A city fire service's drone unit needs a way to put the first extinguishing agent into a burning room on an upper floor before the ladder is up. It wants a multirotor drone that hovers outside a window, finds the fire by its heat and, once the operator approves, throws one extinguishing capsule through the opening. A technical college will build and repair the drones in its teaching workshop, with ordinary small machines and hand tools.

The drone travels ready to fly on a van shelf and is lifted out by one person. It flies close to walls and over streets, so a stopped motor must not bring it down out of control. On the ground, nobody should have to trust the flight computer to be safe near the rotors or the launcher. The unit already owns capsules, packs and chargers, and will go on using them.

| Need | Target or limit |
|---|---|
| Number built | 5 a year |
| Payload | One 0.5 kg capsule, 66 mm across and 170 mm long, with a felt band of 66.8 mm and a 48 mm lip on its neck |
| Throw | 3 m, falling no more than 0.3 m |
| Flight time, loaded | 10 minutes |
| Hover power | 1,250 W at most |
| Supply | The unit's 22.2 V, 8 Ah packs, 165 × 62 × 50 mm, 1.05 kg each |
| Take-off mass | 9 kg at most |
| Size, propellers turning | 1,050 × 900 × 350 mm high at most |
| One motor stopped | Controlled landing |
| Launcher safety | No single lost signal may fire it; it can be made safe by hand |
| Rotor stop on the ground | By hand, from outside the rotors, without the flight computer |
| Launch loads | Carried with a margin of 1.5 |
| Air temperature | Up to 35 °C, dry |
| Parts and materials | €6,000 each at most |

---

## What the brief turns into

Three load cases size the aircraft.

- **Hover.** My first mass budget was 7.1 kg, but the launcher has outgrown its share and the sum is now 7.9 kg. I use 7.9 kg, or 77.5 N, for power and the 9 kg limit for thrust.
- **One motor stopped.** At 9 kg each corner must still lift 88 / 4 = 22 N.
- **The shot.** A fall of 0.3 m over 3 m needs 12 m/s. I aim for 14 m/s, which falls 0.23 m and takes ½ × 0.5 × 14² = 49 J.

## Eight rotors on four axes

| Layout | Result |
|---|---|
| Four single rotors | Fewest parts, but a stopped motor leaves a corner with no lift |
| Eight in a flat ring, axes 416 mm apart | 1,004 + 381 = 1,385 mm across; too wide |
| Four coaxial pairs | 931 × 797 mm; chosen |

The axes form a 550 × 416 mm rectangle. With 381 mm propellers, neighbouring discs clear each other by 35 mm and the lower blades clear the legs by 10 mm.

The power limit sets the propeller size. Treating each pair as one disc, ideal hover power is 77.5^1.5 / √(2 × 1.2 × 0.456) = 652 W, so 1,250 W allows 52% overall efficiency. At that efficiency 330 mm propellers would need about 1,450 W.

The motors drive the propellers directly. At 400 rpm/V a motor gives 0.024 N m per ampere:

| Case | Needed | Available |
|---|---|---|
| Hover, 9.7 N | 0.21 N m | 0.4 N m rated |
| Full thrust of 28 N, 25 A | 0.6 N m | 0.6 N m peak |
| Partner stopped, 22 N | 0.47 N m | Above rated, so only long enough to land |

Each motor has its own 45 A controller. Thrust on the two 696 bearings is 28 N, against a static rating of about 500 N each.

## A ladder frame that leaves the middle free

Arms crossing in an X would pass through the space the packs need. Two cross tubes and two side rails go round it instead. They are 15 mm square tube with a 1.5 mm wall. Two motors at full thrust bend a cross tube at its body bolt, its weakest section: 56 N × 246 mm / 273 mm³ = 50 MPa, against about 170 MPa yield for 6063-T6.

At each corner two plates sandwich the tube ends and carry the motors base to base. Six legs hold the launcher clear of the ground.

Ten minutes at 1,250 W takes about 210 Wh. One pack holds 178 Wh, so there are two, lying side by side between the cross tubes. They use 60% of their 355 Wh.

## Throwing the capsule

A spring acting over the band's 226 mm of barrel travel would need 2 × 49 J / 0.226 m = 434 N when cocked, and would stay loaded beside the crew's hands. Gas can be shut off and vented. A 16 g carbon dioxide cartridge fills a 0.19 l chamber to 8 bar through a bought regulator with a 10 bar relief. A bought valve with a 13 mm seat empties it behind the capsule.

I estimate 2.2 bar in the barrel, still to be tested. On the 67 mm bore that is 0.8 kN of recoil, or 1.2 kN with the margin. At 10 bar the barrel's thinnest pressurised wall, under its grooves, sees 1 MPa × 33.5 / 1.8 = 19 MPa.

The capsule's lip snaps behind a soft O-ring, squeezing it 0.35 mm. The hold should be about 40 N, eight times the capsule's weight, but tolerances may spread it from 10 to 77 N. At 10 N a 2 g bump against a wall drops the capsule on the street, so the retainer must be reworked until pull tests with the unit's smallest and largest lips stay near 40 N. A captive pin pushes out an unused capsule.

## The recoil path

Three ribs in the saddle sit in grooves round the barrel, and a tongue passes the push into the lower deck. Bearing on the ribs is 1,200 N / 279 mm² = 4 MPa.

The deck is the weak link. The barrel axis lies 48 mm below its mid-plane, so 0.8 kN makes 38 N m. Half of that to each side of the saddle, over 106 × 2² / 6 = 71 mm³, is about 270 MPa in the bare deck, or 410 MPa with the margin. Across the front saddle bolts' holes only 95 mm of width is left, which makes it 450 MPa. Phenolic laminate bears about 100 MPa, so the lower deck is woven carbon sheet of about 600 MPa. The gussets are spared, as in flight they hold only the legs. At 1,200 N / 7.4 kg = 162 m/s², without the capsule, a 40 g leg pulls with 6.5 N, 75 mm below the tube. That makes 0.49 N m / 15 mm³ = 33 MPa, about a third of what phenolic bears.

I choose phenolic for the plates, the other two decks and the walls. It costs far less than woven carbon sheet, it insulates where leads pass, and it serves the flight loads: a motor's full thrust makes 28 N × 16 mm / 36 mm³ = 12 MPa in its corner plate. Carbon conducts, so the one edge of the lower deck that a lead can touch, the hole for the valve coil's leads, is lined with a rubber grommet. No shot is fired until the notch effect of the bolt holes and an uneven share of the moment have been worked out, and the deck has been proof-tested.

## Materials and processes at five a year

Moulds cannot pay at this number, so the structural pieces suit a saw, router, lathe, printer or a cut-and-bend order.

| Pieces | Material | Process and what it asks |
|---|---|---|
| Tubes, legs | 6063-T6 | Sawn, drilled in a jig; straight cuts only |
| Corner plates, gussets, top and middle deck, walls | Phenolic laminate, 2 mm | Routed; rounded or relieved inside corners |
| Lower deck | Woven carbon sheet, 2 mm | Routed likewise, with extraction and masks against the dust |
| Nose, tail, computer box | PETG | Printed; openings face up or have short tops |
| Saddle, strap, collar | PETG | Printed on end, so clamping pull runs along the layers |
| Barrel, breech, chamber, caps | 6061-T6 | Turned; thread and seal seat in one chucking |
| Ejector | Brass C360 | Turned |
| Controller trays, stop boom | 5052, 1.5 mm | Laser-cut, bent, anodised |
| Power and valve boards | FR4 | Etched and soldered |

The trays are the controllers' heat sinks. At 12 W I expect a rise of 30 K, so 65 °C on a hot day. That rules out PLA for the collar screwed beneath one.

## Leads and two ways to say no

Each motor's three leads are plaited, clipped along the outer face of the cross tube and brought into an end bay. Each pack has its own power board with four controllers, and a plugged link joins the two boards. Plugs differ by job within a bay. A thermal camera on the nose finds the fire and is read by the computer over USB.

The valve coil lies in series with an approval transistor, a removable red plug and a release transistor. A latching button opens both main switches without the autopilot. On the tail it would lie about 160 mm inside the rear edge of the rotors, in a gap 169 mm wide between the discs. It therefore sits on a boom, a folded channel screwed to the top deck, and ends 80 mm behind that edge. A knock of 50 N on the boom's end makes 50 N × 241 mm / 168 mm³ = 72 MPa, against about 160 MPa yield. Button leads worn through to a short would stop the rotors in flight, so they are clipped under the boom and enter the tail through a grommet. Several broken button leads could still defeat it, so in flight the radio's motor cut is the second way to stop the rotors. For the ground, each main switch has two pairs of button leads, each pair with its own plug, so that one break cannot leave the rotors live. Each pair must be tested by itself at every service, with the other unplugged, or a first break stays hidden.

## Building and servicing

The frame and motors come first, then the nose and tail. The lower deck is fitted out on the bench and screwed on from below. Walls, middle deck, top deck, stop boom and computer box follow from above. The launcher is proof-tested on the bench, slid into its rear collar and strapped up. Propellers go on last. Packs slide in from the right behind a gate with two thumb screws, and four lid screws open the computer box.

## Check against the brief

| Target | Verdict |
|---|---|
| Payload | **Missed** until the retainer holds every capsule with about 40 N; the 67 mm bore takes one of 0.5 kg |
| Throw | To be tested once the carbon deck, collar and retainer are proven; 0.23 m fall if 14 m/s is reached and the nose stays level. The recoil acts below the centre of mass and dips the nose during the shot, so that extra fall must be worked out first and the barrel's aim raised to suit |
| 10 minutes | To be tested; 60% of pack energy at 1,250 W |
| 1,250 W | To be tested at 7.9 kg; a 9 kg aircraft would need about 1.5 kW |
| Packs | Fit met: 166 mm of length and 53 mm of height for packs of 165 and 50 mm. The model gives them AS150U plugs; whether the unit's packs and chargers have these, or need new plugs and adapters, is still to be asked |
| 9 kg | Met by the sum, 7.9 kg; to be weighed |
| Size | Met: 931 × 877 × 306 mm, of which the stop's boom takes 80 mm of the 877 |
| One motor stopped | To be tested; 28 N available, 22 N needed |
| Launcher safety | Met in the circuit: two signals and a plug in series |
| Rotor stop | Met: the button works without the autopilot and ends 80 mm behind the rear edge of the rotors, within the 900 − 797 = 103 mm left |
| Launch loads, margin 1.5 | **Missed** until the rear collar's load has been worked out and proof-tested; the carbon deck sees 450 of its 600 MPa by the sum, without notches, and is still to be proof-tested |
| 35 °C | To be tested; tray at about 65 °C, where clamped PETG creeps, so the grip left in the saddle's and collar's screws must be worked out for that heat |
| €6,000 | Not costed, so the parts list must be priced before release; served by phenolic sheet, stock tube, bought gas parts and no tooling, but the carbon adds to it |

Loaded, the centre of mass should lie about 6 mm ahead of the rotors' centre, so the front motors work slightly harder.

The model that follows has neither a reworked retainer nor a proven rear collar yet. The untested landing with one motor stopped holds up its release for any flight over streets; the deck's sums and proof test, the collar, the retainer, the clamping screws' grip in heat and the nose's dip hold it up for flights with a capsule.

design.py (build123d, millimetres) builds the pieces and their assembly, and ends with product, the parts list, where each made piece names the folder of its shop programs. Its other words: bodies: what moves as one, the first standing still; joins: how the copies of a body hold; joints: a tree, each at 0 in the pose drawn; after: joints that move first; holds_by: the pair that keeps a setting, or hand, or load; stops: copies that meet at the end of a range; cables: drawn only; order: each copy with the way it comes from, and how far; show: about six seconds of the product at work; comes_out: pulls right out; yearly: how many are made in a year; spec: the ratings, loads, sizes and flows of such a product; drives: what moves each axis; tools: tool points with their payload; balances: it walks, flies, swims or balances. Part 1 of 3:

FILE: design.py
"""Coaxial eight-rotor firefighting drone. The nose points to -x, and the aircraft's left side to -y."""
import math
from collections import defaultdict

from build123d import *


# ---------------------------------------------------------------- sizes
BOTH = (-1, 1)
M3, M3_CLEAR, M3_PRINTED = 3, 3.2, 3.4
PRESS_NUT_HOLE, INSERT_D, INSERT_L = 4.2, 4, 6
M4, M4_CLEAR, M4_NUT_HOLE, M4_WASHER = 4, 4.5, 5.4, (4.3, 9, 0.8)
PLATE, PLATE_CORNER = 2, 2
LEAD_IN, PRINT_PLAY = 0.5, 0.3

# Ladder frame
ROTOR_X, ROTOR_Y, FRAME_Z = 208, 275, 161
TUBE, TUBE_WALL, TUBE_SHORT = 15, 1.5, 23
TUBE_TOP, TUBE_UNDER = FRAME_Z + TUBE / 2, FRAME_Z - TUBE / 2
CROSS_L, RAIL_L = 2 * (ROTOR_Y - TUBE_SHORT), 2 * (ROTOR_X - TUBE_SHORT)
CORNER_BOLTS, CORNER_ARM, CORNER_WEB, CORNER_TAB, MOTOR_PAD_D = (34, 53), 59, 38, 23.5, 35
LEG_Y, FOOT_H = 67, 2.5
LEG_L = TUBE_UNDER - FOOT_H
GUSSET_W, GUSSET_DROP, GUSSET_PITCH, LEG_BOLTS = 54, 36, 40, (15, 30)
GUSSET_HOLES = [(s * GUSSET_PITCH / 2, 0) for s in BOTH] + [(0, -drop) for drop in LEG_BOLTS]
CLIP_Y, CLIP_W, CLIP_WALL, CLIP_ROOM, CLIP_BARB, CLIP_PINCH = (103, 207), 9, 1.6, 8, 1.5, 0.5

# Motors (5208 outer-rotor: foot 4 x M3 on 25, propeller face 2 x M3 at 12) and propellers
MOTOR_D, MOTOR_H, MOTOR_PCD, PROP_PITCH = 58, 33, 25, 12
RING_Z, RING_WALL = (6.7, 21.7), 1
STATOR_D, STATOR_BORE, STATOR_Z, TEETH, POLES = 52.4, 19, (12.5, 20.5), 24, 28
SHAFT_D, BEARING_D, BEARING_W, BEARING_Z = 6, 15, 5, (2.5, 19)  # 696 bearings
PROP_D, HUB_H, HUB_W, PROP_BORE, PROP_WASHER_H = 381, 3, 18, 4, 1.5
# Blade sections: radius, leading edge y and z, trailing edge y and z, thickness
BLADE = [(8, 8.5, 1.5, -8.5, 1.5, 2.6), (14, 8.5, 1.6, -8.5, 1.4, 2.6), (21, 9, 3.2, -9.5, 1, 2.8), (30, 11, 7.6, -13.5, 0.3, 3),
         (44, 15, 12, -19, 0, 2.8), (59, 16.5, 12.3, -21, 0, 2.6), (82, 16, 10.2, -20, 0.4, 2.3), (110, 14.5, 7.8, -16.5, 1, 1.9),
         (140, 12, 5.8, -12, 1.6, 1.6), (166, 8.5, 5.4, -9.5, 2.6, 1.3), (181, 4.5, 6.6, -7.5, 4.8, 1.1), (PROP_D / 2 - 0.1, -0.5, 7.4, -6, 6.7, 0.7)]
# Corner, end, side, turn of the upper rotor (+1 anticlockwise from above), blade angles of the upper and lower rotor
CORNERS = [("front left", -1, -1, -1, (74, 138)), ("front right", -1, 1, 1, (8, 141)),
           ("rear right", 1, 1, -1, (112, 134)), ("rear left", 1, -1, 1, (108, 42))]

# Body
FLOOR_Z, MIDDLE_Z, CEILING_Z = 125, 180, 192
BELLY_Z, DECK_Z = FLOOR_Z - PLATE, CEILING_Z + PLATE
BODY_H = CEILING_Z - FLOOR_Z
DECK_L, DECK_W, BAY_L, BAY_W = 450, 106, 200, 148
SPACER_Y, SPACER_AF, UPPER_SPACER, LOWER_SPACER = 29, 5.5, 18, 23
TUBE_PAD_L, LUG_SLEEVE_D, LUG_SLEEVE_L = 20, 7, 3.5
SPACER_Z = (TUBE_UNDER - PLATE - LOWER_SPACER, TUBE_TOP + PLATE)
POST_X, POST_Y, POST_D = 95, 69, 5
WALL_Y, WALL_X, WALL_TABS, TAB_L, TAB_PLAY = 49, (102, 216), (118, 184), 12, 0.2
SLOT_PITCH, SLOT_W, SLOT_Z, SLOT_TOP_X = 19, 7, (12, 55), 196
END_X, END_T, END_W = DECK_L / 2, 3, 102
CAMERA_Z, CAMERA_W, CAMERA_L, CAMERA_HOLES = 179.5, 21, 39, 16
CAMERA_WINDOW = (18, 9)  # passes either plug of the USB lead
TAIL_Z, STOP_LEAD_Y, SWITCH_D, RADIOS_Y, SMA_D, SMA_PITCH, SMA_OUT, PANEL_NUT_H = 181, 12, 12, (-15, 42), 6.35, 0.706, 8, 2  # SMA is 1/4-36
HOLDER_W, HOLDER_L, HOLDER_FLOOR = 27, 27, 3
BAR_X, BAR_Y, BAR_Z, BAR_SCREW_X, SAFETY_X, SAFETY_D = (-122, 100), (64.5, 75.5), (161, 183), 72, -52, 7
SAFETY_COLLAR = 12
GATE_H, GATE_SCREW_X = 33, 80
DECK_VENTS, LEAD_OPENING = (-170, -131), (-79, 20)
BOOM_X, BOOM_W, BOOM_H, BOOM_FLAP, BOOM_SCREW_X, BOOM_CLIPS_X, BOOM_CLIP_Y = (122, 465), 27, 15, 23, 130, (280, 340, 400), 5.25  # the stop button on it ends 80 behind the rotors

# Computer box and mast
BOX_W, BOX_R, BOX_WALL, BOX_BEAD, TIERS, LID_T = 119, 8, 2.4, 0.7, (29, 19, 19), 2  # the tiers stand 0.4 above their columns, so that the lid always clamps them
COLUMN_X, COLUMN_Y, COLUMN_LOW, COLUMN_HIGH = 45.2, 47.5, 40, 25  # holes of a 4 x 4 inch PC board
WINDOW_W, ARCH_W, ARCH_H, GRILLE_PITCH = 85, 76, 12, 10.8
BOARD_T = 1.6
COMPUTER_Z = DECK_Z + COLUMN_LOW
PILOT_X, PILOT_SIZE, PILOT_PAD, PILOT_PAD_T, PILOT_SLOT_Y = 4, (84, 44, 14), 15, 3, 32
DEPTH_X, DEPTH_Y, DEPTH_W, DEPTH_PITCH, SHELF_T = -51.3, 2 * GRILLE_PITCH, 40, 24, 2  # the depth camera looks through the right half of the top grille, over the propellers and 15 degrees down past the nose
MAST_X, MAST_D, MAST_L, MAST_BOLTS, MAST_LIFT = 188, 4, 78, 20, 2
SOCKET_D, SOCKET_H, SOCKET_NECK, SOCKET_TAPER, SOCKET_DEPTH, SOCKET_THREAD, MAST_HOLE = 12, 26, 7, 8, 12, 8, MAST_D + 0.1
SEAT_H, SEAT_DEPTH = 13, 10.5
PILOT_SLOT, GUARD_T, GUARD_L = (88, 11), 1, 92

# Supply and end bays
BATTERY, BATTERY_PAD, STRAP_X, STRAP_W, STRAP_T = (165, 62, 50), (150, 110, 2), 45, 20, 1.2
STRAP_GUIDE_Y, STRAP_SLOT = 54, 3.5
BATTERY_X, BATTERY_Y = 10, BATTERY[1] / 2  # the packs lie aft, against the launcher's weight
STRAP_Y = BATTERY_Y + BATTERY[1] / 2
PACK_ROOM, STOP_SIZE, STOP_PITCH, CHOCK_Y, CHOCK_H = BATTERY[0] + 1, (9, 32, 12), 20, 40, 9
STOPS_AT = [(BATTERY_X + end * (PACK_ROOM + STOP_SIZE[0]) / 2, y) for end, y in ((-1, -44), (1, -8))]
TRAY_X, TRAY_W, TRAY_NECK, TRAY_T, STANDOFF_H, TRAY_SCREW_X, TRAY_SCREW_Y = (103, 201), 88, 44, 1.5, 8, (130, 196), 12
FIN_X, FIN_Y, FIN_H = (155, 187), 31, 32  # the fins end below the outer controllers' supply leads
POWER_X, POWER_SIZE, POWER_HOLES = 126, (46, 88), (38, 76)
MAIN_PINS_Y, MAIN_PITCH, MAIN_HOLE, MAIN_MOUTH, MAIN_SIZE, MAIN_GRIP = 23, 14, 4.4, 46, (29, 28, 15), 22  # AS150U
# Upright plugs on the power board: length, width, pitch of the pins, their holes, height of the socket, height of the plug's grip
XT30, XT60 = (10.2, 5.2, 5, 1.8, 8, 6), (15.6, 8.2, 7.2, 4.5, 12, 8)
ESC_PLUGS, LINK_AT = [(-10, -10), (10, -10), (10, 0), (-10, 0)], (0, -20)
POWER_PLUGS = {"regulator": (10, -39), "launcher": (-0.5, -39), "stop": (-10.5, -39), "voltage": (10, -31)}
ESC_X, ESC_SIZE, ESC_LIFT, PHASE_GRIP, PHASE_NOSE = 168, (36, 7, 18), 9, 8, 5
ESC_Y = [side * FIN_Y + face * (TRAY_T + ESC_SIZE[1]) / 2 for side in BOTH for face in BOTH]
SMALL_X, SMALL_SIZE, SMALL_HOLES = 171, (42, 40), (34, 32)
VALVE_PLUGS = {"supply": (-6.5, -15), "coil": (6.5, -14.5), "safety": (6.5, 14), "signal": (-6, 15.5)}
REGULATOR_AT = (151, -16)
WALL_GUARD_Z, WALL_GUARD_L = 161, 34
MAIN_D, TIE_X, TIE_Y, TIE_W, TIE_T = 4.5, 92, 5.2, 2.5, 1  # the 10 AWG link lies on the edge guards and is tied down behind them

# Launcher
LAUNCH_Z, MOUTH_X, BARREL_D, BARREL_BORE, BARREL_L = 76, -281, 73, 67, 253
FLANGE_T, RELIEF_W, FINE_PITCH, THREAD_L, PLUG_THREAD_Z, PLUG_L, NOSE_PLAY = 3, 2.5, 1, 11, 12, 22, 0.1  # the breech and both caps
SEAL_RAMP, SEAL_LAND, SEAL_Z, SEAL_CORD, SEAL_GLAND, SEAL_GROOVE = (12, 13.5), 20, 19, 2, 1.65, 2.7  # their O-rings are squeezed 17%
BREECH_THREAD, BREECH_SEAT, BREECH_CUP, BREECH_FLOOR = 70, 68.2, 49, 9
RETAINER_Z, RETAINER_BORE, RETAINER_CORD, RETAINER_ROOT, RETAINER_GROOVE = 18, 47, 3, 53.3, 3.4  # a detent of soft rubber: squeezed 0.35, about 40 N, while the capsule's lip passes
BLEED_AT, BLEED_D = (18, 0), 2  # lets out the air behind the capsule, and any gas that seeps past the valve
EJECTOR_AT, EJECTOR_D, EJECTOR_HOLE, EJECTOR_STROKE, EJECTOR_HEAD, EJECTOR_GROOVE, EJECTOR_TIP = (-19.5, 0), 4.8, 5, 8, (7, 3), (3.2, 0.7), 1.9  # its clip passes inside the retainer, and its head outside the valve's hexagon
PORT_D, PORT_PITCH, PORT_BORE, SPIGOT_L, SPIGOT_ROOT, SPIGOT_RELIEF, BONDED_SEAL = 20.96, 1.814, 13, 14, 18.4, 4, (21.5, 28.6, 2.5)  # G1/2
FILL_D, FILL_PITCH, FILL_L = 13.16, 1.337, 9  # R1/4, set with pipe sealant so that the cartridge points right
BREECH_X = MOUTH_X + BARREL_L + FLANGE_T
VALVE_X, VALVE_L, PLUNGER_X, PLUNGER_LIFT = BREECH_X + BONDED_SEAL[2], 68, 27, 7
CHAMBER_X = VALVE_X + VALVE_L + BONDED_SEAL[2]
CARTRIDGE_THREAD, CARTRIDGE_PITCH, CARTRIDGE_NECK = 9.53, 1.058, 9  # 3/8-24 UNF
HOUSING_D, HOUSING_L = 60, 98
HOUSING_BORE, CAP_THREAD, CAP_POCKET, CAP_FLOOR = 54.2, 56, 46, 7
CAPSULE_D, CAPSULE_L, CAPSULE_LIP, CAPSULE_NECK, CAPSULE_NECK_L, BAND_D, BAND_Z = 66, 170, 48, 47.2, 11, (62.8, 66.8), (19, 31)
CAPSULE_Z = PLUG_L - CAPSULE_NECK_L
SADDLE_H = BELLY_Z - LAUNCH_Z
CLAMP_X, CLAMP_L, CLAMP_T, HINGE_Y, KNUCKLE_R, KNUCKLE_L = -122, 74, 4, 44, 4.5, 14
# The recoil passes from three grooves of the barrel into ribs of the saddle, and by its tongue into the deck. Both are pushed home aft before they are screwed down
KEYS_X, KEY_W, KEY_DEPTH, TONGUE_X, TONGUE = (-18, 0, 18), 5, 1.2, -112, (16, 44)
SADDLE_BOLTS, SADDLE_GRIP = (28, 27), 11
SPANNER_PITCH, SPANNER_D, SPANNER_DEPTH = 36, 5, 4  # holes for a pin spanner
CLAMP_SCREW_X, CLAMP_SCREW_Y, STRAP_EAR, SADDLE_EAR = 22, -45.5, (-3, 4), (10, 17)
KEYS_Z = [BREECH_X - FLANGE_T - CLAMP_X - x for x in KEYS_X]
REAR_CLAMP_X, REAR_CLAMP_L, REAR_SCREW_Y, REAR_GAP, REAR_EAR, COLLAR_SCREW_Y, COLLAR_PLAY = 111, 20, -37.5, 1.5, 4, 18, 0.2


# ---------------------------------------------------------------- shared sketches
ON_FLOOR = (Align.CENTER, Align.CENTER, Align.MIN)
HANGING = (Align.CENTER, Align.CENTER, Align.MAX)


def four(x, y):
    return [(a * x, b * y) for a in BOTH for b in BOTH]


def outline(points, plane=Plane.XZ):
    """A closed polygon whose normal is the plane's; on the XZ plane it is the (radius, z) section of a round piece."""
    area = sum(a[0] * b[1] - b[0] * a[1] for a, b in zip(points, points[1:] + points[:1]))
    with BuildSketch(plane) as sketch:
        Polygon(*(points if area > 0 else points[::-1]), align=None)
    return sketch.sketch


def span(u, v, plane=Plane.XY, radius=0):
    """A rectangle between two pairs of limits."""
    with BuildSketch(plane) as sketch:
        with Locations((sum(u) / 2, sum(v) / 2)):
            Rectangle(abs(u[1] - u[0]), abs(v[1] - v[0]))
        if radius:
            fillet(sketch.vertices(), radius)
    return sketch.sketch


def discs(points, d, plane=Plane.XY):
    with BuildSketch(plane) as sketch:
        with Locations(*points):
            Circle(d / 2)
    return sketch.sketch


def hexagon(flats, z=0):
    with BuildSketch(Plane.XY.offset(z)) as sketch:
        RegularPolygon(flats / 2, 6, major_radius=False)
    return sketch.sketch


def level(z):
    return Plane.XY.offset(z)


CENTRE = [(0, 0)]
MOTOR_HOLES = [(s * MOTOR_PCD / 2, 0) for s in BOTH] + [(0, s * MOTOR_PCD / 2) for s in BOTH]
PROP_HOLES = [(s * PROP_PITCH / 2, 0) for s in BOTH]
CORNER_HOLES = [(d, 0) for d in CORNER_BOLTS] + [(0, d) for d in CORNER_BOLTS]
SPACERS_AT, POSTS_AT, COLUMNS_AT = four(ROTOR_X, SPACER_Y), four(POST_X, POST_Y), four(COLUMN_X, COLUMN_Y)
MAST_HOLES = four(MAST_BOLTS / 2, MAST_BOLTS / 2)
CAMERA_SCREWS = four(CAMERA_HOLES / 2, CAMERA_HOLES / 2)
DEPTH_HOLES = [(0, s * DEPTH_PITCH / 2) for s in BOTH]
DEPTH_SCREWS = [(DEPTH_X, DEPTH_Y + y) for _, y in DEPTH_HOLES]
BAR_SCREWS = [(s * BAR_SCREW_X, -POST_Y) for s in BOTH]
STOP_HOLES = [(0, s * STOP_PITCH / 2) for s in BOTH]
STOP_SCREWS = [(x, y + v) for x, y in STOPS_AT for _, v in STOP_HOLES]
CLAMP_SCREWS = [(s * CLAMP_SCREW_X, CLAMP_SCREW_Y) for s in BOTH]
SPANNER_HOLES = [(0, s * SPANNER_PITCH / 2) for s in BOTH]
SAFETY_AT = (SAFETY_X, -sum(BAR_Y) / 2)
SADDLE_SCREWS = [(CLAMP_X + x, y) for x, y in four(*SADDLE_BOLTS)]
COLLAR_SCREWS = [(REAR_CLAMP_X, s * COLLAR_SCREW_Y) for s in BOTH]
GATE_SCREWS = [(s * GATE_SCREW_X, POST_Y) for s in BOTH]
TRAY_SCREWS = [at for x in TRAY_SCREW_X for at in four(x, TRAY_SCREW_Y)]
POWER_SCREWS, SMALL_SCREWS = four(POWER_HOLES[0] / 2, POWER_HOLES[1] / 2), four(SMALL_HOLES[0] / 2, SMALL_HOLES[1] / 2)
STANDOFFS_AT = [(POWER_X + x, y) for x, y in POWER_SCREWS] + [(SMALL_X + x, y) for x, y in SMALL_SCREWS]
FIN_HOLES = [(ESC_X, z) for z in (ESC_LIFT - TIE_T / 2, ESC_LIFT + ESC_SIZE[2] + TIE_T / 2)]
# Holes along each tube from its middle: upright ones, level ones
CROSS_HOLES = [s * y for s in BOTH for y in (SPACER_Y, *(ROTOR_Y - d for d in CORNER_BOLTS))], [s * LEG_Y + t * GUSSET_PITCH / 2 for s in BOTH for t in BOTH]
RAIL_HOLES = [s * (ROTOR_X - d) for s in BOTH for d in CORNER_BOLTS], [s * GUSSET_PITCH / 2 for s in BOTH]
LEG_HOLES = [], [LEG_L / 2 + TUBE / 2 - drop for drop in LEG_BOLTS]


# ---------------------------------------------------------------- frame
def frame_tube(length, holes):
    with BuildPart() as tube:
        with BuildSketch(Plane.YZ):
            Rectangle(TUBE, TUBE)
            Rectangle(TUBE - 2 * TUBE_WALL, TUBE - 2 * TUBE_WALL, mode=Mode.SUBTRACT)
        extrude(amount=length / 2, both=True)
        for row, plane in zip(holes, (Plane.XY, Plane.XZ)):
            if row:
                extrude(discs([(x, 0) for x in row], M3_CLEAR, plane), TUBE, both=True, mode=Mode.SUBTRACT)
    return tube.part


def make_cross_tube():
    return frame_tube(CROSS_L, CROSS_HOLES)


def make_side_rail():
    return frame_tube(RAIL_L, RAIL_HOLES)


def make_leg():
    return frame_tube(LEG_L, LEG_HOLES)


def motor_plate(bolt_hole):
    """The frame's corner: a pad for the motor, an arm on each tube and a tab for the spacer."""
    with BuildPart() as plate:
        with BuildSketch() as face:
            h = TUBE / 2
            Polygon((-h, -h), (CORNER_ARM, -h), (CORNER_ARM, h), (CORNER_WEB, h), (h, CORNER_WEB), (h, CORNER_ARM), (-h, CORNER_ARM), align=None)
            Circle(MOTOR_PAD_D / 2)
            SlotCenterPoint((-CORNER_TAB / 2, -CORNER_TAB / 2), (-CORNER_TAB, -CORNER_TAB), 8)
            fillet(face.vertices().filter_by(lambda v: v.X + v.Y > -1.5 * CORNER_TAB), PLATE_CORNER)
            add(discs(CENTRE, 12), mode=Mode.SUBTRACT)  # relief for the shaft's clip
            add(discs([*MOTOR_HOLES, (-CORNER_TAB, -CORNER_TAB)], M3_CLEAR), mode=Mode.SUBTRACT)
            add(discs(CORNER_HOLES, bolt_hole), mode=Mode.SUBTRACT)
        extrude(amount=PLATE)
    return plate.part


def make_upper_motor_plate():
    return motor_plate(M3_CLEAR)


def make_lower_motor_plate():
    return motor_plate(PRESS_NUT_HOLE)


def gusset(bolt_hole):
    with BuildPart() as plate:
        with BuildSketch() as face:
            Rectangle(GUSSET_W, TUBE)
            Rectangle(TUBE, GUSSET_DROP, align=(Align.CENTER, Align.MAX))
            fillet(face.vertices(), PLATE_CORNER)
            add(discs(GUSSET_HOLES, bolt_hole), mode=Mode.SUBTRACT)
        extrude(amount=PLATE)
    return plate.part


def make_outer_gusset():
    return gusset(M3_CLEAR)


def make_inner_gusset():
    return gusset(PRESS_NUT_HOLE)


def make_tube_pad():
    """Leads a deck spacer's clamping force into the side walls of the cross tube."""
    with BuildPart() as pad:
        with BuildSketch():
            RectangleRounded(TUBE, TUBE_PAD_L, PLATE_CORNER)
            Circle(M3_CLEAR / 2, mode=Mode.SUBTRACT)
        extrude(amount=PLATE)
    return pad.part


def make_cable_clip():
    """Snaps over the cross tube from +x, pinches it, and keeps two plaits against that face. Its square barbs let go only when a jaw is lifted."""
    jaw, back = TUBE / 2, TUBE / 2 + CLIP_ROOM
    out, barb = jaw + CLIP_WALL, -jaw - PRINT_PLAY
    half = [(back + CLIP_WALL, out), (barb - 2.9, out), (barb - 2.9, jaw + 0.4), (barb - 0.6, jaw - CLIP_BARB), (barb, jaw - CLIP_BARB),
            (barb, jaw - CLIP_PINCH), (-jaw + 3, jaw - CLIP_PINCH), (-jaw + 4, jaw), (jaw, jaw), (jaw, jaw - 0.8), (jaw + 1, jaw - 0.8), (jaw + 1.8, jaw), (back, jaw)]
    with BuildPart() as clip:
        extrude(outline(half + [(x, -y) for x, y in half[::-1]], level(-CLIP_W / 2)), CLIP_W)
        fillet(clip.edges().filter_by(Axis.Z).group_by(Axis.X)[-1], 1)
    return clip.part


# ---------------------------------------------------------------- body
def deck_face():
    """What the top and the lower deck share: outline, screw holes and the slots for the walls' tabs."""
    with BuildSketch() as face:
        Rectangle(DECK_L, DECK_W)
        Rectangle(BAY_L, BAY_W)
        fillet(face.vertices(), 4)
        add(discs(SPACERS_AT + POSTS_AT, M3_CLEAR), mode=Mode.SUBTRACT)
        with Locations(*[at for x in WALL_TABS for at in four(x, WALL_Y)]):
            SlotCenterToCenter(TAB_L, PLATE + TAB_PLAY, mode=Mode.SUBTRACT)
    return face.sketch


def make_top_deck():
    with BuildPart() as deck:
        with BuildSketch():
            add(deck_face())
            add(discs(COLUMNS_AT, M3_CLEAR), mode=Mode.SUBTRACT)
            add(discs([(MAST_X + x, y) for x, y in MAST_HOLES] + [(BOOM_SCREW_X, SPACER_Y)], PRESS_NUT_HOLE), mode=Mode.SUBTRACT)
            with Locations(*[(x, 0) for x in DECK_VENTS]):
                SlotOverall(52, SLOT_W, rotation=90, mode=Mode.SUBTRACT)
            with Locations(LEAD_OPENING):
                SlotOverall(26, 14, rotation=90, mode=Mode.SUBTRACT)
            with Locations(*[(0, s * PILOT_SLOT_Y) for s in BOTH]):
                SlotOverall(*PILOT_SLOT, mode=Mode.SUBTRACT)  # ways for the autopilot's leads
        extrude(amount=PLATE)
    return deck.part


COIL_LEAD_AT = (156, 42)


def make_lower_deck():
    with BuildPart() as deck:
        with BuildSketch():
            add(deck_face())
            add(discs(COLLAR_SCREWS + STOP_SCREWS + GATE_SCREWS, M3_CLEAR), mode=Mode.SUBTRACT)
            add(discs(TRAY_SCREWS, PRESS_NUT_HOLE), mode=Mode.SUBTRACT)
            add(discs(SADDLE_SCREWS, M4_NUT_HOLE), mode=Mode.SUBTRACT)
            with Locations((TONGUE_X - PRINT_PLAY, 0)):
                RectangleRounded(TONGUE[0] + 2 * PRINT_PLAY, TONGUE[1] + 2 * PRINT_PLAY, 3.5, mode=Mode.SUBTRACT)
            add(discs([COIL_LEAD_AT], 8), mode=Mode.SUBTRACT)
            with Locations(*four(STRAP_X, STRAP_Y + STRAP_T / 2)):
                SlotCenterToCenter(STRAP_W, STRAP_SLOT, mode=Mode.SUBTRACT)  # strap slots
        extrude(amount=PLATE)
    return deck.part


def make_middle_deck():
    notch = SAFETY_COLLAR / 2 + PRINT_PLAY
    with BuildPart() as deck:
        with BuildSketch():
            RectangleRounded(BAY_L, BAY_W, 4)
            add(discs(POSTS_AT + BAR_SCREWS + four(TIE_X, TIE_Y), M3_CLEAR), mode=Mode.SUBTRACT)
            add(span((SAFETY_X - notch, SAFETY_X + notch), (-BAY_W, PRINT_PLAY - BAR_Y[0]), radius=PLATE_CORNER), mode=Mode.SUBTRACT)
            with GridLocations(SLOT_PITCH, 58, 9, 2):
                SlotOverall(34, SLOT_W, rotation=90, mode=Mode.SUBTRACT)  # battery vents
            with Locations(*four(STRAP_X, STRAP_GUIDE_Y + STRAP_T / 2)):
                SlotCenterToCenter(STRAP_W, STRAP_SLOT, mode=Mode.SUBTRACT)  # hold the open straps up
        extrude(amount=PLATE)
    return deck.part


def side_wall(plug_window):
    """Lies flat: x runs from the battery bay to the end of the body, y up from the lower deck."""
    (near, far), (low, high) = WALL_X, SLOT_Z
    tube_z, notch_x = FRAME_Z - FLOOR_Z, ROTOR_X - TUBE / 2 - PLATE - 1
    with BuildPart() as wall:
        with BuildSketch() as face:
            add(span(WALL_X, (0, BODY_H)))
            add(span((notch_x, far), (8, tube_z + TUBE / 2 + 0.5)), mode=Mode.SUBTRACT)  # cross tube and motor leads
            add(span((notch_x - 6, notch_x), (tube_z - 7, tube_z + 4)), mode=Mode.SUBTRACT)  # gusset bolt
            fillet(face.vertices(), 1.5)
            for x in WALL_TABS:
                add(span((x - TAB_L / 2, x + TAB_L / 2), (TAB_PLAY - PLATE, BODY_H + PLATE - TAB_PLAY), radius=LEAD_IN))
                add(discs([(x + s * (TAB_L / 2 + 1.5), z) for s in BOTH for z in (0, BODY_H)], 3), mode=Mode.SUBTRACT)  # corner reliefs
            for k in range(-1, 5):
                top_x = SLOT_TOP_X - k * SLOT_PITCH
                start = max(low, high - (top_x - near - 8), 34 if plug_window and k > 0 else low)
                end = 22 if k < 0 else high
                with Locations((top_x - high + (start + end) / 2, (start + end) / 2)):
                    SlotCenterToCenter((end - start) * math.sqrt(2), SLOT_W, rotation=45, mode=Mode.SUBTRACT)
            if plug_window:
                with Locations((POWER_X, STANDOFF_H + BOARD_T + MAIN_SIZE[2] / 2)):
                    RectangleRounded(MAIN_SIZE[0] + 2, MAIN_SIZE[2] + 2, PLATE_CORNER, mode=Mode.SUBTRACT)
        extrude(amount=PLATE / 2, both=True)
    return wall.part


def make_left_wall():
    return side_wall(False)


def make_right_wall():
    return side_wall(True)


def end_plate(nose):
    """Lies on its outer face, y up from the lower deck. Its four lugs hold the metal sleeves by which the decks bear on their spacers, and two ribs bear on the cross tube."""
    reach, eye, row = END_X - ROTOR_X, CAMERA_Z - FLOOR_Z, TAIL_Z - FLOOR_Z
    lug = LUG_SLEEVE_L - PRINT_PLAY
    with BuildPart() as plate:
        extrude(span((-END_W / 2, END_W / 2), (0, BODY_H)), END_T)
        chamfer(plate.edges().filter_by(Axis.Y), 1)
        for side in BOTH:
            across = (side * SPACER_Y - 6, side * SPACER_Y + 6)
            extrude(span(across, (0, BODY_H)), reach - TUBE / 2)
            for heights in ((0, lug), (BODY_H - lug, BODY_H)):
                extrude(span(across, heights), reach + 6)
        extrude(discs([(s * SPACER_Y, reach) for s in BOTH], LUG_SLEEVE_D, Plane.XZ), -BODY_H, mode=Mode.SUBTRACT)
        with BuildSketch():
            if nose:
                add(discs([(x, eye + y) for x, y in CAMERA_SCREWS], 2.4))
                with Locations((0, eye)):
                    RectangleRounded(*CAMERA_WINDOW, PLATE_CORNER)
            else:
                with Locations((0, 18)), GridLocations(8, 0, 5, 1):
                    SlotOverall(20, 4, rotation=90)  # air outlets
                add(discs([(-STOP_LEAD_Y, row)], 8))  # the stop leads' grommet
                add(discs([(-y, row) for y in RADIOS_Y], SMA_D + PRINT_PLAY))
        extrude(amount=END_T, mode=Mode.SUBTRACT)
    return plate.part


def make_nose():
    return end_plate(True)


def make_tail():
    return end_plate(False)


def make_camera_holder():
    h, pocket = HOLDER_W / 2, CAMERA_W / 2 + 0.15
    with BuildPart() as holder:
        with BuildSketch(Plane.XZ) as side:
            add(span((-h, h), (0, HOLDER_L)))
            add(span((-h - 5.5, h + 5.5), (0, 0.8)))
            fillet(side.vertices().sort_by_distance((0, 0, 0))[:2], 5)
        extrude(amount=h, both=True)
        extrude(span((-pocket, pocket), (-pocket, pocket), level(HOLDER_FLOOR)), HOLDER_L, mode=Mode.SUBTRACT)
        chamfer(holder.faces().sort_by(Axis.Z)[-1].inner_wires()[0].edges(), LEAD_IN)
        extrude(discs(CAMERA_SCREWS, 2.4), HOLDER_FLOOR, mode=Mode.SUBTRACT)
        with BuildSketch():
            RectangleRounded(*CAMERA_WINDOW, PLATE_CORNER)
        extrude(amount=HOLDER_FLOOR, mode=Mode.SUBTRACT)
    return holder.part


def make_side_bar():
    seat, top, collar = MIDDLE_Z - BAR_Z[0], BAR_Z[1] - BAR_Z[0], SAFETY_COLLAR / 2
    with BuildPart() as bar:
        extrude(span(BAR_X, (-BAR_Y[1], -BAR_Y[0]), radius=1), top)
        extrude(span((BAR_X[0], BAR_X[0] + 1.5), (3 - BAR_Y[1], -3 - BAR_Y[0])), top, mode=Mode.SUBTRACT)
        extrude(span((-BAY_L / 2 - 0.3, BAY_L / 2), (-BAY_W / 2 - 0.2, 0), level(seat)), 5, mode=Mode.SUBTRACT)
        for pocket in ((-40, 8), (12, 60)):
            extrude(span(pocket, (2 - BAR_Y[1], -2 - BAR_Y[0]), level(2), 2), seat, mode=Mode.SUBTRACT)
        with Locations(*[Pos(s * POST_X, -POST_Y) * Rot(180, 0, 0) for s in BOTH]):
            CounterSinkHole(POST_D / 2 + 0.2, POST_D / 2 + 0.2 + LEAD_IN, counter_sink_angle=90)
        extrude(span((SAFETY_X - collar, SAFETY_X + collar), (-BAR_Y[1], -BAR_Y[0]), radius=PLATE_CORNER), top)
        extrude(discs([SAFETY_AT], SAFETY_D + 0.2), top, mode=Mode.SUBTRACT)
        extrude(discs(BAR_SCREWS, INSERT_D, level(seat)), -INSERT_L - 2, mode=Mode.SUBTRACT)
    return bar.part


def make_battery_gate():
    """Closes the right side of the battery bay: a jaw at each end snaps over a post, and two thumb screws lock it to the deck. Its chock stops the right pack against the recoil."""
    r, pack, tip = POST_D / 2 + 0.1, BATTERY_X - PACK_ROOM / 2, CHOCK_Y - POST_Y
    inner = -r - PRINT_PLAY
    jaw = [(inner - 0.8, -4.5), (inner, -3.7), (inner, r), (1, r), (1, 8.5), (r, 8.5), (r, -0.9), (r - 0.8, -2), (r - 0.8, -2.4), (r + 0.3, -4.5),
           (r + 1.1, -4.5), (r + 1.1, 10.5), (-r - 3, 10.5), (-r - 3, 1.5), (-r - 6, -1.5)]
    half, bosses = [(POST_X + x, y) for x, y in jaw], [(x, 0) for x, _ in GATE_SCREWS]
    with BuildPart() as gate:
        extrude(outline(half + [(-x, y) for x, y in half[::-1]], Plane.XY), GATE_H)
        extrude(outline([(5 - POST_X, -3), (pack - 8, tip), (pack - 2, tip), (pack, tip + 4), (pack, -3)], Plane.XY), CHOCK_H)
        extrude(discs(bosses, 9), INSERT_L + 4)
        extrude(discs(bosses, INSERT_D), INSERT_L + 2, mode=Mode.SUBTRACT)
        with BuildSketch(Plane.XZ):
            with Locations((0, GATE_H / 2)), GridLocations(30, 0, 5, 1):
                Rectangle(16, 16, rotation=45)  # finger holes
        extrude(amount=6, mode=Mode.SUBTRACT)
    return gate.part


def make_battery_stop():
    with BuildPart() as stop:
        Box(*STOP_SIZE, align=ON_FLOOR)
        chamfer(stop.edges().filter_by(Axis.Z), 1.5)
        extrude(discs(STOP_HOLES, INSERT_D), INSERT_L + 2, mode=Mode.SUBTRACT)
    return stop.part


def tray_floor(wing):
    """The tray's floor, with the wings that become its fins reaching so far to each side."""
    with BuildSketch() as floor:
        add(span(TRAY_X, (-TRAY_NECK / 2, TRAY_NECK / 2)))
        add(span((TRAY_X[0], POWER_X + POWER_SIZE[0] / 2 + 1), (-TRAY_W / 2, TRAY_W / 2)))
        fillet(floor.vertices(), PLATE_CORNER)
        add(span(FIN_X, (-wing, wing)))
        for x, y in SADDLE_SCREWS[:2]:
            add(span((-x - 5, FIN_X[0]), (y - 6, y + 5), radius=PLATE_CORNER), mode=Mode.SUBTRACT)  # the saddle's nuts
        add(discs(STANDOFFS_AT, PRESS_NUT_HOLE), mode=Mode.SUBTRACT)
        add(discs(COLLAR_SCREWS + [at for at in TRAY_SCREWS if at[0] > 0], M3_PRINTED), mode=Mode.SUBTRACT)
    return floor.sketch


def make_tray():
    """Carries an end bay's two boards on standoffs, and is the heat sink of its four speed controllers: 12 W warm it by about 30 K."""
    outer = FIN_Y + TRAY_T / 2
    flat = outer - 2 * TRAY_T
    with BuildPart() as tray:
        extrude(tray_floor(flat), TRAY_T)
        with BuildSketch(Plane.YZ.offset(FIN_X[0])):
            add(span((-outer, outer), (0, 2 * FIN_H), radius=2 * TRAY_T))
            add(span((TRAY_T - outer, outer - TRAY_T), (TRAY_T, 2 * FIN_H), radius=TRAY_T), mode=Mode.SUBTRACT)
            add(span((-TRAY_W, TRAY_W), (0, FIN_H)), mode=Mode.INTERSECT)
            add(span((-flat, flat), (0, FIN_H)), mode=Mode.SUBTRACT)
        extrude(amount=FIN_X[1] - FIN_X[0])
        extrude(discs(FIN_HOLES, M3_CLEAR, Plane.XZ), TRAY_W, both=True, mode=Mode.SUBTRACT)
    return tray.part


def make_stop_boom():
    """A channel that lies on the top deck and carries the stop switch behind the rotors, on a flap bent down at its end. The switch's leads are clipped under it."""
    (near, far), half, t = BOOM_X, BOOM_W / 2, TRAY_T
    with BuildPart() as boom:
        with BuildSketch(Plane.YZ.offset(near)):
            add(span((-half, half), (0, 2 * BOOM_H), radius=2 * t))
            add(span((t - half, half - t), (t, 2 * BOOM_H), radius=t), mode=Mode.SUBTRACT)
            add(span((-half, half), (0, BOOM_H)), mode=Mode.INTERSECT)
        extrude(amount=far - 6 - near)
        with BuildSketch(Plane.XZ):
            add(span((near, far), (-2 * BOOM_FLAP, t), radius=2 * t))
            add(span((near, far - t), (-2 * BOOM_FLAP, 0), radius=t), mode=Mode.SUBTRACT)
            add(span((far - 10, far), (-BOOM_FLAP, t)), mode=Mode.INTERSECT)
        extrude(amount=half - 3.5, both=True)
        fillet(boom.edges().filter_by(Axis.X).group_by(Axis.Z)[0], 3)
        extrude(discs([(BOOM_SCREW_X, 0), (ROTOR_X, 0)], M3_CLEAR), t, mode=Mode.SUBTRACT)
        extrude(discs([(0, TAIL_Z - DECK_Z)], SWITCH_D + PRINT_PLAY, Plane.YZ.offset(far)), -2 * t, mode=Mode.SUBTRACT)
    return boom.part


def bare_board(size, screws):
    with BuildPart() as board:
        with BuildSketch():
            RectangleRounded(*size, PLATE_CORNER)
            add(discs(screws, M3_CLEAR), mode=Mode.SUBTRACT)
        extrude(amount=BOARD_T)
    return board.part


def make_power_board():
    with BuildPart() as board:
        add(bare_board(POWER_SIZE, POWER_SCREWS))
        for sockets, pitch, d in (([(0, MAIN_PINS_Y)], MAIN_PITCH, MAIN_HOLE), (ESC_PLUGS, *XT30[2:4]), ([LINK_AT], *XT60[2:4])):
            extrude(discs([(x + s * pitch / 2, y) for s in BOTH for x, y in sockets], d), BOARD_T, mode=Mode.SUBTRACT)
    return board.part


def make_valve_board():
    return bare_board(SMALL_SIZE, SMALL_SCREWS)


def foam_pad(length, width, thick):
    with BuildPart() as pad:
        with BuildSketch():
            RectangleRounded(length, width, 3)
        extrude(amount=thick)
    return pad.part


def make_battery_pad():
    return foam_pad(*BATTERY_PAD)


def make_damping_pad():
    return foam_pad(PILOT_PAD, PILOT_PAD, PILOT_PAD_T)


# ---------------------------------------------------------------- computer box and mast
def box_ring(z=0, bead=0, webs=True):
    """The box's wall, with a web in each corner that slides over a spacer column."""
    with BuildSketch(level(z)) as ring:
        RectangleRounded(BOX_W + 2 * bead, BOX_W + 2 * bead, BOX_R + bead)
        RectangleRounded(BOX_W - 2 * BOX_WALL, BOX_W - 2 * BOX_WALL, BOX_R - BOX_WALL, mode=Mode.SUBTRACT)
        if webs:
            for a, b in four(1, 1):
                add(span((a * (COLUMN_X - 5), a * (COLUMN_X + 5)), (b * COLUMN_Y, b * (BOX_W / 2 - 1))))
            add(discs(COLUMNS_AT, 10))
            add(discs(COLUMNS_AT, 6.7), mode=Mode.SUBTRACT)
    return ring.sketch


def column_mouths(part):
    return part.edges().filter_by(GeomType.CIRCLE).filter_by(lambda e: abs(e.radius - 3.35) < 0.01).group_by(Axis.Z)[0]


def make_lower_tier():
    with BuildPart() as tier:
        extrude(box_ring(), TIERS[0])
        chamfer(column_mouths(tier.part), LEAD_IN)
        extrude(box_ring(TIERS[0], BOX_BEAD, webs=False), -1.5)
        extrude(span((-ARCH_W / 2, ARCH_W / 2), (-ARCH_H, ARCH_H), Plane.YZ, 7), -BOX_W, mode=Mode.SUBTRACT)
        extrude(span((-15, 15), (-16, 16), Plane.YZ, 7), BOX_W, mode=Mode.SUBTRACT)  # way for the receiver's lead
    return tier.part


def make_middle_tier():
    with BuildPart() as tier:
        extrude(box_ring(), 4)
        chamfer(column_mouths(tier.part), LEAD_IN)
        extrude(box_ring(webs=False), TIERS[1])
        extrude(span((-WINDOW_W / 2, WINDOW_W / 2), (4, 2 * TIERS[1]), Plane.YZ, 1), BOX_W, both=True, mode=Mode.SUBTRACT)
    return tier.part


def make_upper_tier():
    with BuildPart() as tier:
        extrude(box_ring(), TIERS[2])
        chamfer(column_mouths(tier.part), LEAD_IN)
        extrude(box_ring(0, BOX_BEAD, webs=False), 1.5)
        extrude(span((1 - BOX_W / 2, DEPTH_X + 6), (DEPTH_Y - DEPTH_W / 2, COLUMN_Y - 4)), SHELF_T)  # the depth camera's shelf
        extrude(discs(DEPTH_SCREWS, M3_PRINTED), SHELF_T, mode=Mode.SUBTRACT)
        with BuildSketch(Plane.YZ):
            with Locations((0, 10)), GridLocations(GRILLE_PITCH, 0, 8, 1):
                Rectangle(8.4, 14)
        extrude(amount=BOX_W, both=True, mode=Mode.SUBTRACT)
        with BuildSketch(Plane.XZ):
            with Locations((20, 9.8)), GridLocations(4.6, 0, 9, 1):
                Rectangle(2.4, 12)
        extrude(amount=BOX_W, both=True, mode=Mode.SUBTRACT)
    return tier.part


def make_box_lid():
    with BuildPart() as lid:
        with BuildSketch():
            RectangleRounded(BOX_W + 2, BOX_W + 2, BOX_R)
            add(discs(COLUMNS_AT, M3_PRINTED), mode=Mode.SUBTRACT)
        extrude(amount=LID_T)
        chamfer(lid.faces().sort_by(Axis.Z)[-1].outer_wire().edges(), LEAD_IN)
    return lid.part


def make_mast_foot():
    with BuildPart() as foot:
        with BuildSketch() as face:
            for turn in (45, -45):
                SlotCenterToCenter(MAST_BOLTS * math.sqrt(2), 9, rotation=turn)
            fillet(face.vertices().sort_by_distance((0, 0, 0))[:4], 4)
            add(discs(MAST_HOLES + CENTRE, M3_CLEAR), mode=Mode.SUBTRACT)
        extrude(amount=PLATE)
    return foot.part


def make_mast_socket():
    r, floor = SOCKET_D / 2, SOCKET_H - SOCKET_DEPTH
    with BuildPart() as socket:
        revolve(outline([(M3 / 2, 0), (r - LEAD_IN, 0), (r, LEAD_IN), (r, SOCKET_H - SOCKET_TAPER), (SOCKET_NECK / 2, SOCKET_H),
                         (MAST_HOLE / 2 + 0.3, SOCKET_H), (MAST_HOLE / 2, SOCKET_H - 0.3), (MAST_HOLE / 2, floor), (1.25, floor), (1.25, SOCKET_THREAD), (M3 / 2, SOCKET_THREAD)]), Axis.Z)
    return socket.part


def make_mast():
    with BuildPart() as mast:
        Cylinder(MAST_D / 2, MAST_L, align=ON_FLOOR)
    return mast.part


def make_receiver_seat():
    bore = MAST_D / 2 + 0.1
    with BuildPart() as seat:
        revolve(outline([(bore + 0.3, 0), (3.5, 0), (7, SEAT_H - 3), (8.5, SEAT_H - 1.6), (15, SEAT_H - 1.6), (15, SEAT_H), (0, SEAT_H),
                         (0, SEAT_DEPTH), (bore, SEAT_DEPTH), (bore, 0.3)]), Axis.Z)
    return seat.part


# ---------------------------------------------------------------- launcher
def socket_profile(outside_d, thread_d, seat_d):
    """A tube's end that takes a plug, from inside outward: the thread's core clears the seal, which a ramp then leads into the bored seat."""
    r, thread, core, c = outside_d / 2, thread_d / 2, (thread_d - FINE_PITCH) / 2, LEAD_IN
    return [(seat_d / 2, SEAL_RAMP[1]), (core, SEAL_RAMP[0]), (core, THREAD_L), (thread, THREAD_L), (thread, c), (thread + c, 0), (r - c, 0), (r, c)]


def make_barrel():
    r, bore, c = BARREL_D / 2, BARREL_BORE / 2, LEAD_IN
    with BuildPart() as barrel:
        revolve(outline([*socket_profile(BARREL_D, BREECH_THREAD, BREECH_SEAT), (r, BARREL_L - c), (r - c, BARREL_L), (bore + c, BARREL_L), (bore, BARREL_L - c),
                         (bore, SEAL_LAND + 1), (BREECH_SEAT / 2, SEAL_LAND)]), Axis.Z)
        for z in KEYS_Z:
            revolve(span((r - KEY_DEPTH, r), (z - KEY_W / 2, z + KEY_W / 2), Plane.XZ), Axis.Z, mode=Mode.SUBTRACT)
    return barrel.part


def make_gas_housing():
    """With its two caps it is the chamber of 0.19 l that the cartridge fills through the regulator and the valve empties."""
    end = socket_profile(HOUSING_D, CAP_THREAD, HOUSING_BORE)
    with BuildPart() as housing:
        revolve(outline(end + [(x, HOUSING_L - z) for x, z in end[::-1]]), Axis.Z)
    return housing.part


SPIGOT = [(PORT_BORE / 2, -SPIGOT_L), (SPIGOT_ROOT / 2, -SPIGOT_L), (PORT_D / 2, (PORT_D - SPIGOT_ROOT) / 2 - SPIGOT_L), (PORT_D / 2, -SPIGOT_RELIEF),
          (SPIGOT_ROOT / 2, -SPIGOT_RELIEF), (SPIGOT_ROOT / 2, 0)]


def sealed_plug(flange_d, thread_d, seat_d, pocket_d, floor, port):
    """Screws into a tube: from its outer face, a flange, a fine thread and a nose with an O-ring groove. port is the section round its middle hole."""
    r, t, relief, nose, pocket, c = flange_d / 2, thread_d / 2, thread_d / 2 - 0.8, (seat_d - NOSE_PLAY) / 2, pocket_d / 2, LEAD_IN
    with BuildPart() as plug:
        revolve(outline([*port, (r - 1, 0), (r, 1), (r, FLANGE_T), (relief, FLANGE_T), (relief, FLANGE_T + RELIEF_W), (t, FLANGE_T + RELIEF_W), (t, PLUG_THREAD_Z - t + nose),
                         (nose, PLUG_THREAD_Z), (nose, PLUG_L - c), (nose - c, PLUG_L), (pocket + 1, PLUG_L), (pocket, PLUG_L - 1),
                         (pocket, floor), (port[0][0], floor)]), Axis.Z)
        revolve(span((seat_d / 2 - SEAL_GLAND, nose), (SEAL_Z - SEAL_GROOVE / 2, SEAL_Z + SEAL_GROOVE / 2), Plane.XZ), Axis.Z, mode=Mode.SUBTRACT)
        extrude(discs(SPANNER_HOLES, SPANNER_D), SPANNER_DEPTH, mode=Mode.SUBTRACT)
        with Locations(level(SPANNER_DEPTH)), Locations(*SPANNER_HOLES):
            Cone(SPANNER_D / 2, 0, 0.3 * SPANNER_D, align=ON_FLOOR, mode=Mode.SUBTRACT)
    return plug.part


def make_breech():
    with BuildPart() as breech:
        add(sealed_plug(BARREL_D, BREECH_THREAD, BREECH_SEAT, BREECH_CUP, BREECH_FLOOR, SPIGOT))
        revolve(span((BREECH_CUP / 2, RETAINER_ROOT / 2), (RETAINER_Z - RETAINER_GROOVE / 2, RETAINER_Z + RETAINER_GROOVE / 2), Plane.XZ), Axis.Z, mode=Mode.SUBTRACT)
        extrude(discs([BLEED_AT], BLEED_D), BREECH_FLOOR, mode=Mode.SUBTRACT)
        extrude(discs([EJECTOR_AT], EJECTOR_HOLE), BREECH_FLOOR, mode=Mode.SUBTRACT)
    return breech.part


def make_ejector():
    """A captive pin in the breech. With the chamber vented, a thumb on its head pushes an unused capsule out of the retainer, and it slides out nose down."""
    r, head, root, c = EJECTOR_D / 2, EJECTOR_HEAD[0] / 2, EJECTOR_GROOVE[0] / 2, LEAD_IN
    back, groove, tip = -EJECTOR_STROKE - EJECTOR_HEAD[1], BREECH_FLOOR + EJECTOR_GROOVE[1], BREECH_FLOOR + EJECTOR_TIP
    with BuildPart() as pin:
        revolve(outline([(0, back), (head - c, back), (head, back + c), (head, -EJECTOR_STROKE), (r, -EJECTOR_STROKE), (r, BREECH_FLOOR), (root, BREECH_FLOOR),
                         (root, groove), (r, groove), (r, tip - 0.3), (r - 0.3, tip), (0, tip)]), Axis.Z)
    return pin.part


def make_front_cap():
    return sealed_plug(HOUSING_D, CAP_THREAD, HOUSING_BORE, CAP_POCKET, CAP_FLOOR, SPIGOT)


def make_rear_cap():
    return sealed_plug(HOUSING_D, CAP_THREAD, HOUSING_BORE, CAP_POCKET, FILL_L, [(FILL_D / 2, 0)])


def make_front_saddle():
    r, side = BARREL_D / 2, BARREL_D / 2 + CLAMP_T
    ear, (low, high) = CLAMP_SCREW_Y - 3.5, SADDLE_EAR
    with BuildPart() as saddle:
        with BuildSketch(Plane.YZ):
            Polygon((HINGE_Y + 3, 1), (HINGE_Y, 24), (side, SADDLE_H), (-side, SADDLE_H), (-side, high + 2), (-side - 2, high), (ear, high), (ear, low), (0, low), (0, 1), align=None)
            add(discs([(HINGE_Y, 0)], 2 * KNUCKLE_R))
            Circle(r, mode=Mode.SUBTRACT)
        extrude(amount=CLAMP_L / 2, both=True)
        with BuildSketch(*[Plane.YZ.offset(x - KEY_W / 2) for x in KEYS_X]):
            Circle(r + 1)
            Circle(r - KEY_DEPTH + 0.2, mode=Mode.SUBTRACT)
            add(span((-side, side), (low, SADDLE_H)), mode=Mode.INTERSECT)
        extrude(amount=KEY_W - PRINT_PLAY)
        with BuildSketch(level(SADDLE_H)):
            with Locations((TONGUE_X - CLAMP_X, 0)):
                RectangleRounded(*TONGUE, 3.5)
        extrude(amount=PLATE - TAB_PLAY)
        extrude(span((r - 2, HINGE_Y + 6), (-6, KNUCKLE_R + 1), Plane.YZ), CLAMP_L / 2 - KNUCKLE_L + PRINT_PLAY, both=True, mode=Mode.SUBTRACT)
        extrude(discs([(HINGE_Y, 0)], M3_PRINTED, Plane.YZ), CLAMP_L, both=True, mode=Mode.SUBTRACT)
        extrude(discs(four(*SADDLE_BOLTS), M4_CLEAR), SADDLE_H, mode=Mode.SUBTRACT)
        extrude(discs(four(*SADDLE_BOLTS), M4_WASHER[1] + 2 * PRINT_PLAY), SADDLE_H - SADDLE_GRIP, mode=Mode.SUBTRACT)
        extrude(discs([(-TRAY_SCREW_X[0] - CLAMP_X, s * TRAY_SCREW_Y) for s in BOTH], 8, level(SADDLE_H)), -3.5, mode=Mode.SUBTRACT)  # the tray's nuts
        extrude(discs(CLAMP_SCREWS, 2.3, level(low)), high - low, mode=Mode.SUBTRACT)
    return saddle.part

def make_front_strap():
    """Hinged to the saddle on the right, drawn up round the barrel by two screws on the left."""
    r, knuckle = BARREL_D / 2, CLAMP_L / 2 - KNUCKLE_L
    with BuildPart() as strap:
        with BuildSketch(Plane.YZ):
            Polygon((r - 3, -20), (HINGE_Y + 3, -3), (HINGE_Y - 3, 2), (r + 1, -KNUCKLE_R - 1), align=None)
            add(discs([(HINGE_Y, 0)], 2 * KNUCKLE_R))
        extrude(amount=knuckle, both=True)
        chamfer(strap.faces().filter_by(Axis.X).edges(), LEAD_IN)
        with BuildSketch(Plane.YZ):
            Circle(r + CLAMP_T)
            add(span((CLAMP_SCREW_Y - 10, -r), STRAP_EAR))
            Circle(r, mode=Mode.SUBTRACT)
            Polygon((-r, 0), (0, 0), (0, -KNUCKLE_R - 1), (2 * r, -KNUCKLE_R - 1), (2 * r, 2 * r), (-2 * r, 2 * r), (-2 * r, STRAP_EAR[1]), (-r, STRAP_EAR[1]), align=None, mode=Mode.SUBTRACT)
        extrude(amount=CLAMP_L / 2, both=True)
        for s in BOTH:
            extrude(discs([(HINGE_Y, 0)], INSERT_D, Plane.YZ.offset(s * knuckle)), -s * (INSERT_L + 2), mode=Mode.SUBTRACT)
        extrude(discs(CLAMP_SCREWS, M3_PRINTED), 5, both=True, mode=Mode.SUBTRACT)
    return strap.part


def make_rear_collar():
    """Slit on the left, where one screw draws it round the gas housing."""
    side = HOUSING_D / 2 + CLAMP_T
    with BuildPart() as collar:
        with BuildSketch(Plane.YZ):
            Circle(side)
            add(span((-side, side), (0, SADDLE_H)))
            add(span((REAR_SCREW_Y - 3.5, 0), (-REAR_GAP - REAR_EAR, REAR_GAP + REAR_EAR + 2.5), radius=1))
            Circle(HOUSING_D / 2 + COLLAR_PLAY, mode=Mode.SUBTRACT)
        extrude(amount=REAR_CLAMP_L / 2, both=True)
        chamfer([e for face in collar.faces().filter_by(Axis.X) for e in face.inner_wires()[0].edges()], 0.8)
        extrude(span((-HOUSING_D, 0), (-REAR_GAP, REAR_GAP), Plane.YZ), REAR_CLAMP_L, both=True, mode=Mode.SUBTRACT)
        extrude(discs([(0, s * COLLAR_SCREW_Y) for s in BOTH], INSERT_D, level(SADDLE_H)), -INSERT_L - 3, mode=Mode.SUBTRACT)
        extrude(span((-2.85, 2.85), (REAR_SCREW_Y - 4, -side), level(REAR_GAP + REAR_EAR)), 3, mode=Mode.SUBTRACT)  # keeps the nut from turning
        extrude(discs([(0, REAR_SCREW_Y)], M3_PRINTED), 2 * REAR_EAR + 1, both=True, mode=Mode.SUBTRACT)
    return collar.part


# ---------------------------------------------------------------- bought: motor and propeller
def make_motor_base():
    r, seat, tube = MOTOR_D / 2, BEARING_D / 2, STATOR_BORE / 2
    low, high = BEARING_Z[0] + BEARING_W, BEARING_Z[1]
    with BuildPart() as base:
        revolve(outline([(seat, 0), (17, 0), (r - 1.4, 2.8), (r - 0.8, 3.4), (r - 0.8, 4.8), (r, 4.8), (r, 6), (r - 2, 6), (17, 3.5), (16, 5.5), (tube + 1.5, 5.5), (tube + 1.5, STATOR_Z[0]), (tube, STATOR_Z[0]),
                         (tube, high + BEARING_W), (seat, high + BEARING_W), (seat, high), (seat - 1, high), (seat - 1, low), (seat, low)]), Axis.Z)
        with BuildSketch() as windows:
            Circle(r - 2.5)
            Circle(16.5, mode=Mode.SUBTRACT)
            for turn in (0, 90):
                Rectangle(MOTOR_D, 8, rotation=turn, mode=Mode.SUBTRACT)
            fillet(windows.vertices(), 2)
        extrude(amount=RING_Z[0], mode=Mode.SUBTRACT)
        with BuildSketch():
            with PolarLocations(r, 1, start_angle=45):
                Rectangle(12, 22)  # the leads' notch in the rim
        extrude(amount=4.8, mode=Mode.SUBTRACT)
        extrude(discs(MOTOR_HOLES, M3), 5.5, mode=Mode.SUBTRACT)
    return base.part


def make_motor_stator():
    with BuildPart() as stator:
        with BuildSketch(level(STATOR_Z[0])):
            Circle(STATOR_D / 2)
            Circle(STATOR_D / 2 - 1.2, mode=Mode.SUBTRACT)
            with PolarLocations(STATOR_D / 2, TEETH, start_angle=180 / TEETH):
                Rectangle(4, 1.5, mode=Mode.SUBTRACT)
            with PolarLocations(20, TEETH):
                Rectangle(11, 2)
            Circle(16.5)
            Circle(STATOR_BORE / 2, mode=Mode.SUBTRACT)
        extrude(amount=STATOR_Z[1] - STATOR_Z[0])
    return stator.part


def make_motor_winding():
    stack, middle = STATOR_Z[1] - STATOR_Z[0], sum(STATOR_Z) / 2
    with BuildPart() as winding:
        with BuildSketch(*[Plane.YZ.rotated((0, 0, k * 360 / TEETH)).offset(17.2) for k in range(TEETH)]):
            with Locations((0, middle)):
                SlotOverall(stack + 7.6, 4.3, rotation=90)
                Rectangle(2, stack, mode=Mode.SUBTRACT)
        extrude(amount=7.2)
        revolve(span((16, 18), (STATOR_Z[0] - 3, STATOR_Z[0] - 1), Plane.XZ), Axis.Z)  # the coils' links
    return winding.part


def make_motor_ring():
    with BuildPart() as ring:
        revolve(span((MOTOR_D / 2 - RING_WALL, MOTOR_D / 2), RING_Z, Plane.XZ), Axis.Z)
    return ring.part


def make_motor_magnets():
    outer = MOTOR_D / 2 - RING_WALL
    with BuildPart() as magnets:
        revolve(span((STATOR_D / 2 + 0.3, outer), (STATOR_Z[0] - 2.5, RING_Z[1] - 1), Plane.XZ), Axis.Z)
        with BuildSketch(level(STATOR_Z[0] - 1)):
            with PolarLocations(outer, POLES):
                Rectangle(4, 1)
        extrude(amount=12, mode=Mode.SUBTRACT)
    return magnets.part


def make_motor_cap():
    r, rim, hub = MOTOR_D / 2, RING_Z[1], BEARING_Z[1] + BEARING_W
    with BuildPart() as cap:
        revolve(outline([(SHAFT_D / 2, hub), (4.3, hub), (4.3, hub + 1), (8.5, hub + 2), (8.5, MOTOR_H - 2), (11, MOTOR_H - 2), (r - 4, rim + 2.9), (r - 1.8, rim + 1), (r - 1.8, rim - 1), (r - RING_WALL, rim - 1),
                         (r - RING_WALL, rim), (r, rim), (r, rim + 1.2), (r - 3.5, rim + 4.4), (11, MOTOR_H - 0.4), (9.5, MOTOR_H), (SHAFT_D / 2, MOTOR_H)]), Axis.Z)
        with BuildSketch(level(rim)) as windows:
            Circle(r - 1.5)
            Circle(11.5, mode=Mode.SUBTRACT)
            with PolarLocations(r / 2, 5):
                Rectangle(r, 5.5, mode=Mode.SUBTRACT)
            fillet(windows.vertices(), 3.5)
        extrude(amount=MOTOR_H, mode=Mode.SUBTRACT)
        extrude(discs(PROP_HOLES, M3, level(MOTOR_H)), -6.5, mode=Mode.SUBTRACT)
    return cap.part


def make_motor_shaft():
    r, tip, top = SHAFT_D / 2, PROP_BORE / 2 - 0.02, MOTOR_H + HUB_H + PROP_WASHER_H
    with BuildPart() as shaft:
        revolve(outline([(0, 0.3), (r, 0.3), (r, 1.25), (2.5, 1.25), (2.5, 2), (r, 2), (r, MOTOR_H - 0.2), (tip, MOTOR_H - 0.2), (tip, top - 0.4), (tip - 0.4, top), (0, top)]), Axis.Z)
    return shaft.part


def sleeve(bore, outside, length, z=0):
    with BuildPart() as ring:
        revolve(span((bore / 2, outside / 2), (z, z + length), Plane.XZ), Axis.Z)
    return ring.part


def make_bearing_inner():
    return sleeve(SHAFT_D, 8.9, BEARING_W)


def make_bearing_outer():
    return sleeve(9.3, BEARING_D, BEARING_W)


def make_shaft_washer():
    return sleeve(SHAFT_D + 0.1, 8.8, 0.5)


def e_clip(groove, outside, thick):
    with BuildPart() as clip:
        with BuildSketch():
            Circle(outside / 2)
            Circle(groove / 2, mode=Mode.SUBTRACT)
            Polygon(*[(groove * x, groove * y) for x, y in ((0, -0.36), (1.2, -0.6), (1.2, 0.6), (0, 0.36))], align=None, mode=Mode.SUBTRACT)
        extrude(amount=thick)
    return clip.part


def make_shaft_clip():
    return e_clip(5, 11, 0.7)


def blade_section(row, hand):
    radius, lead_y, lead_z, trail_y, trail_z, thick = row
    lead, trail = Vector(hand * lead_y, lead_z), Vector(hand * trail_y, trail_z)
    camber = min(max(radius - 14, 0) / 28, 1) * 0.4

    def skin(side):
        return [lead + (trail - lead) * f + Vector(0, side * 0.2 + (thick - 0.4) * full * (camber + side / 2)) for f, full in ((0, 0), (0.1, 0.7), (0.33, 1), (0.68, 0.68), (1, 0))]

    upper, lower = skin(1), skin(-1)
    with BuildSketch(Plane.YZ.offset(radius)) as section:
        with BuildLine():
            Spline(*upper)
            Line(upper[-1], lower[-1])
            Spline(*lower[::-1])
            Line(lower[0], upper[0])
        make_face()
    return section.sketch
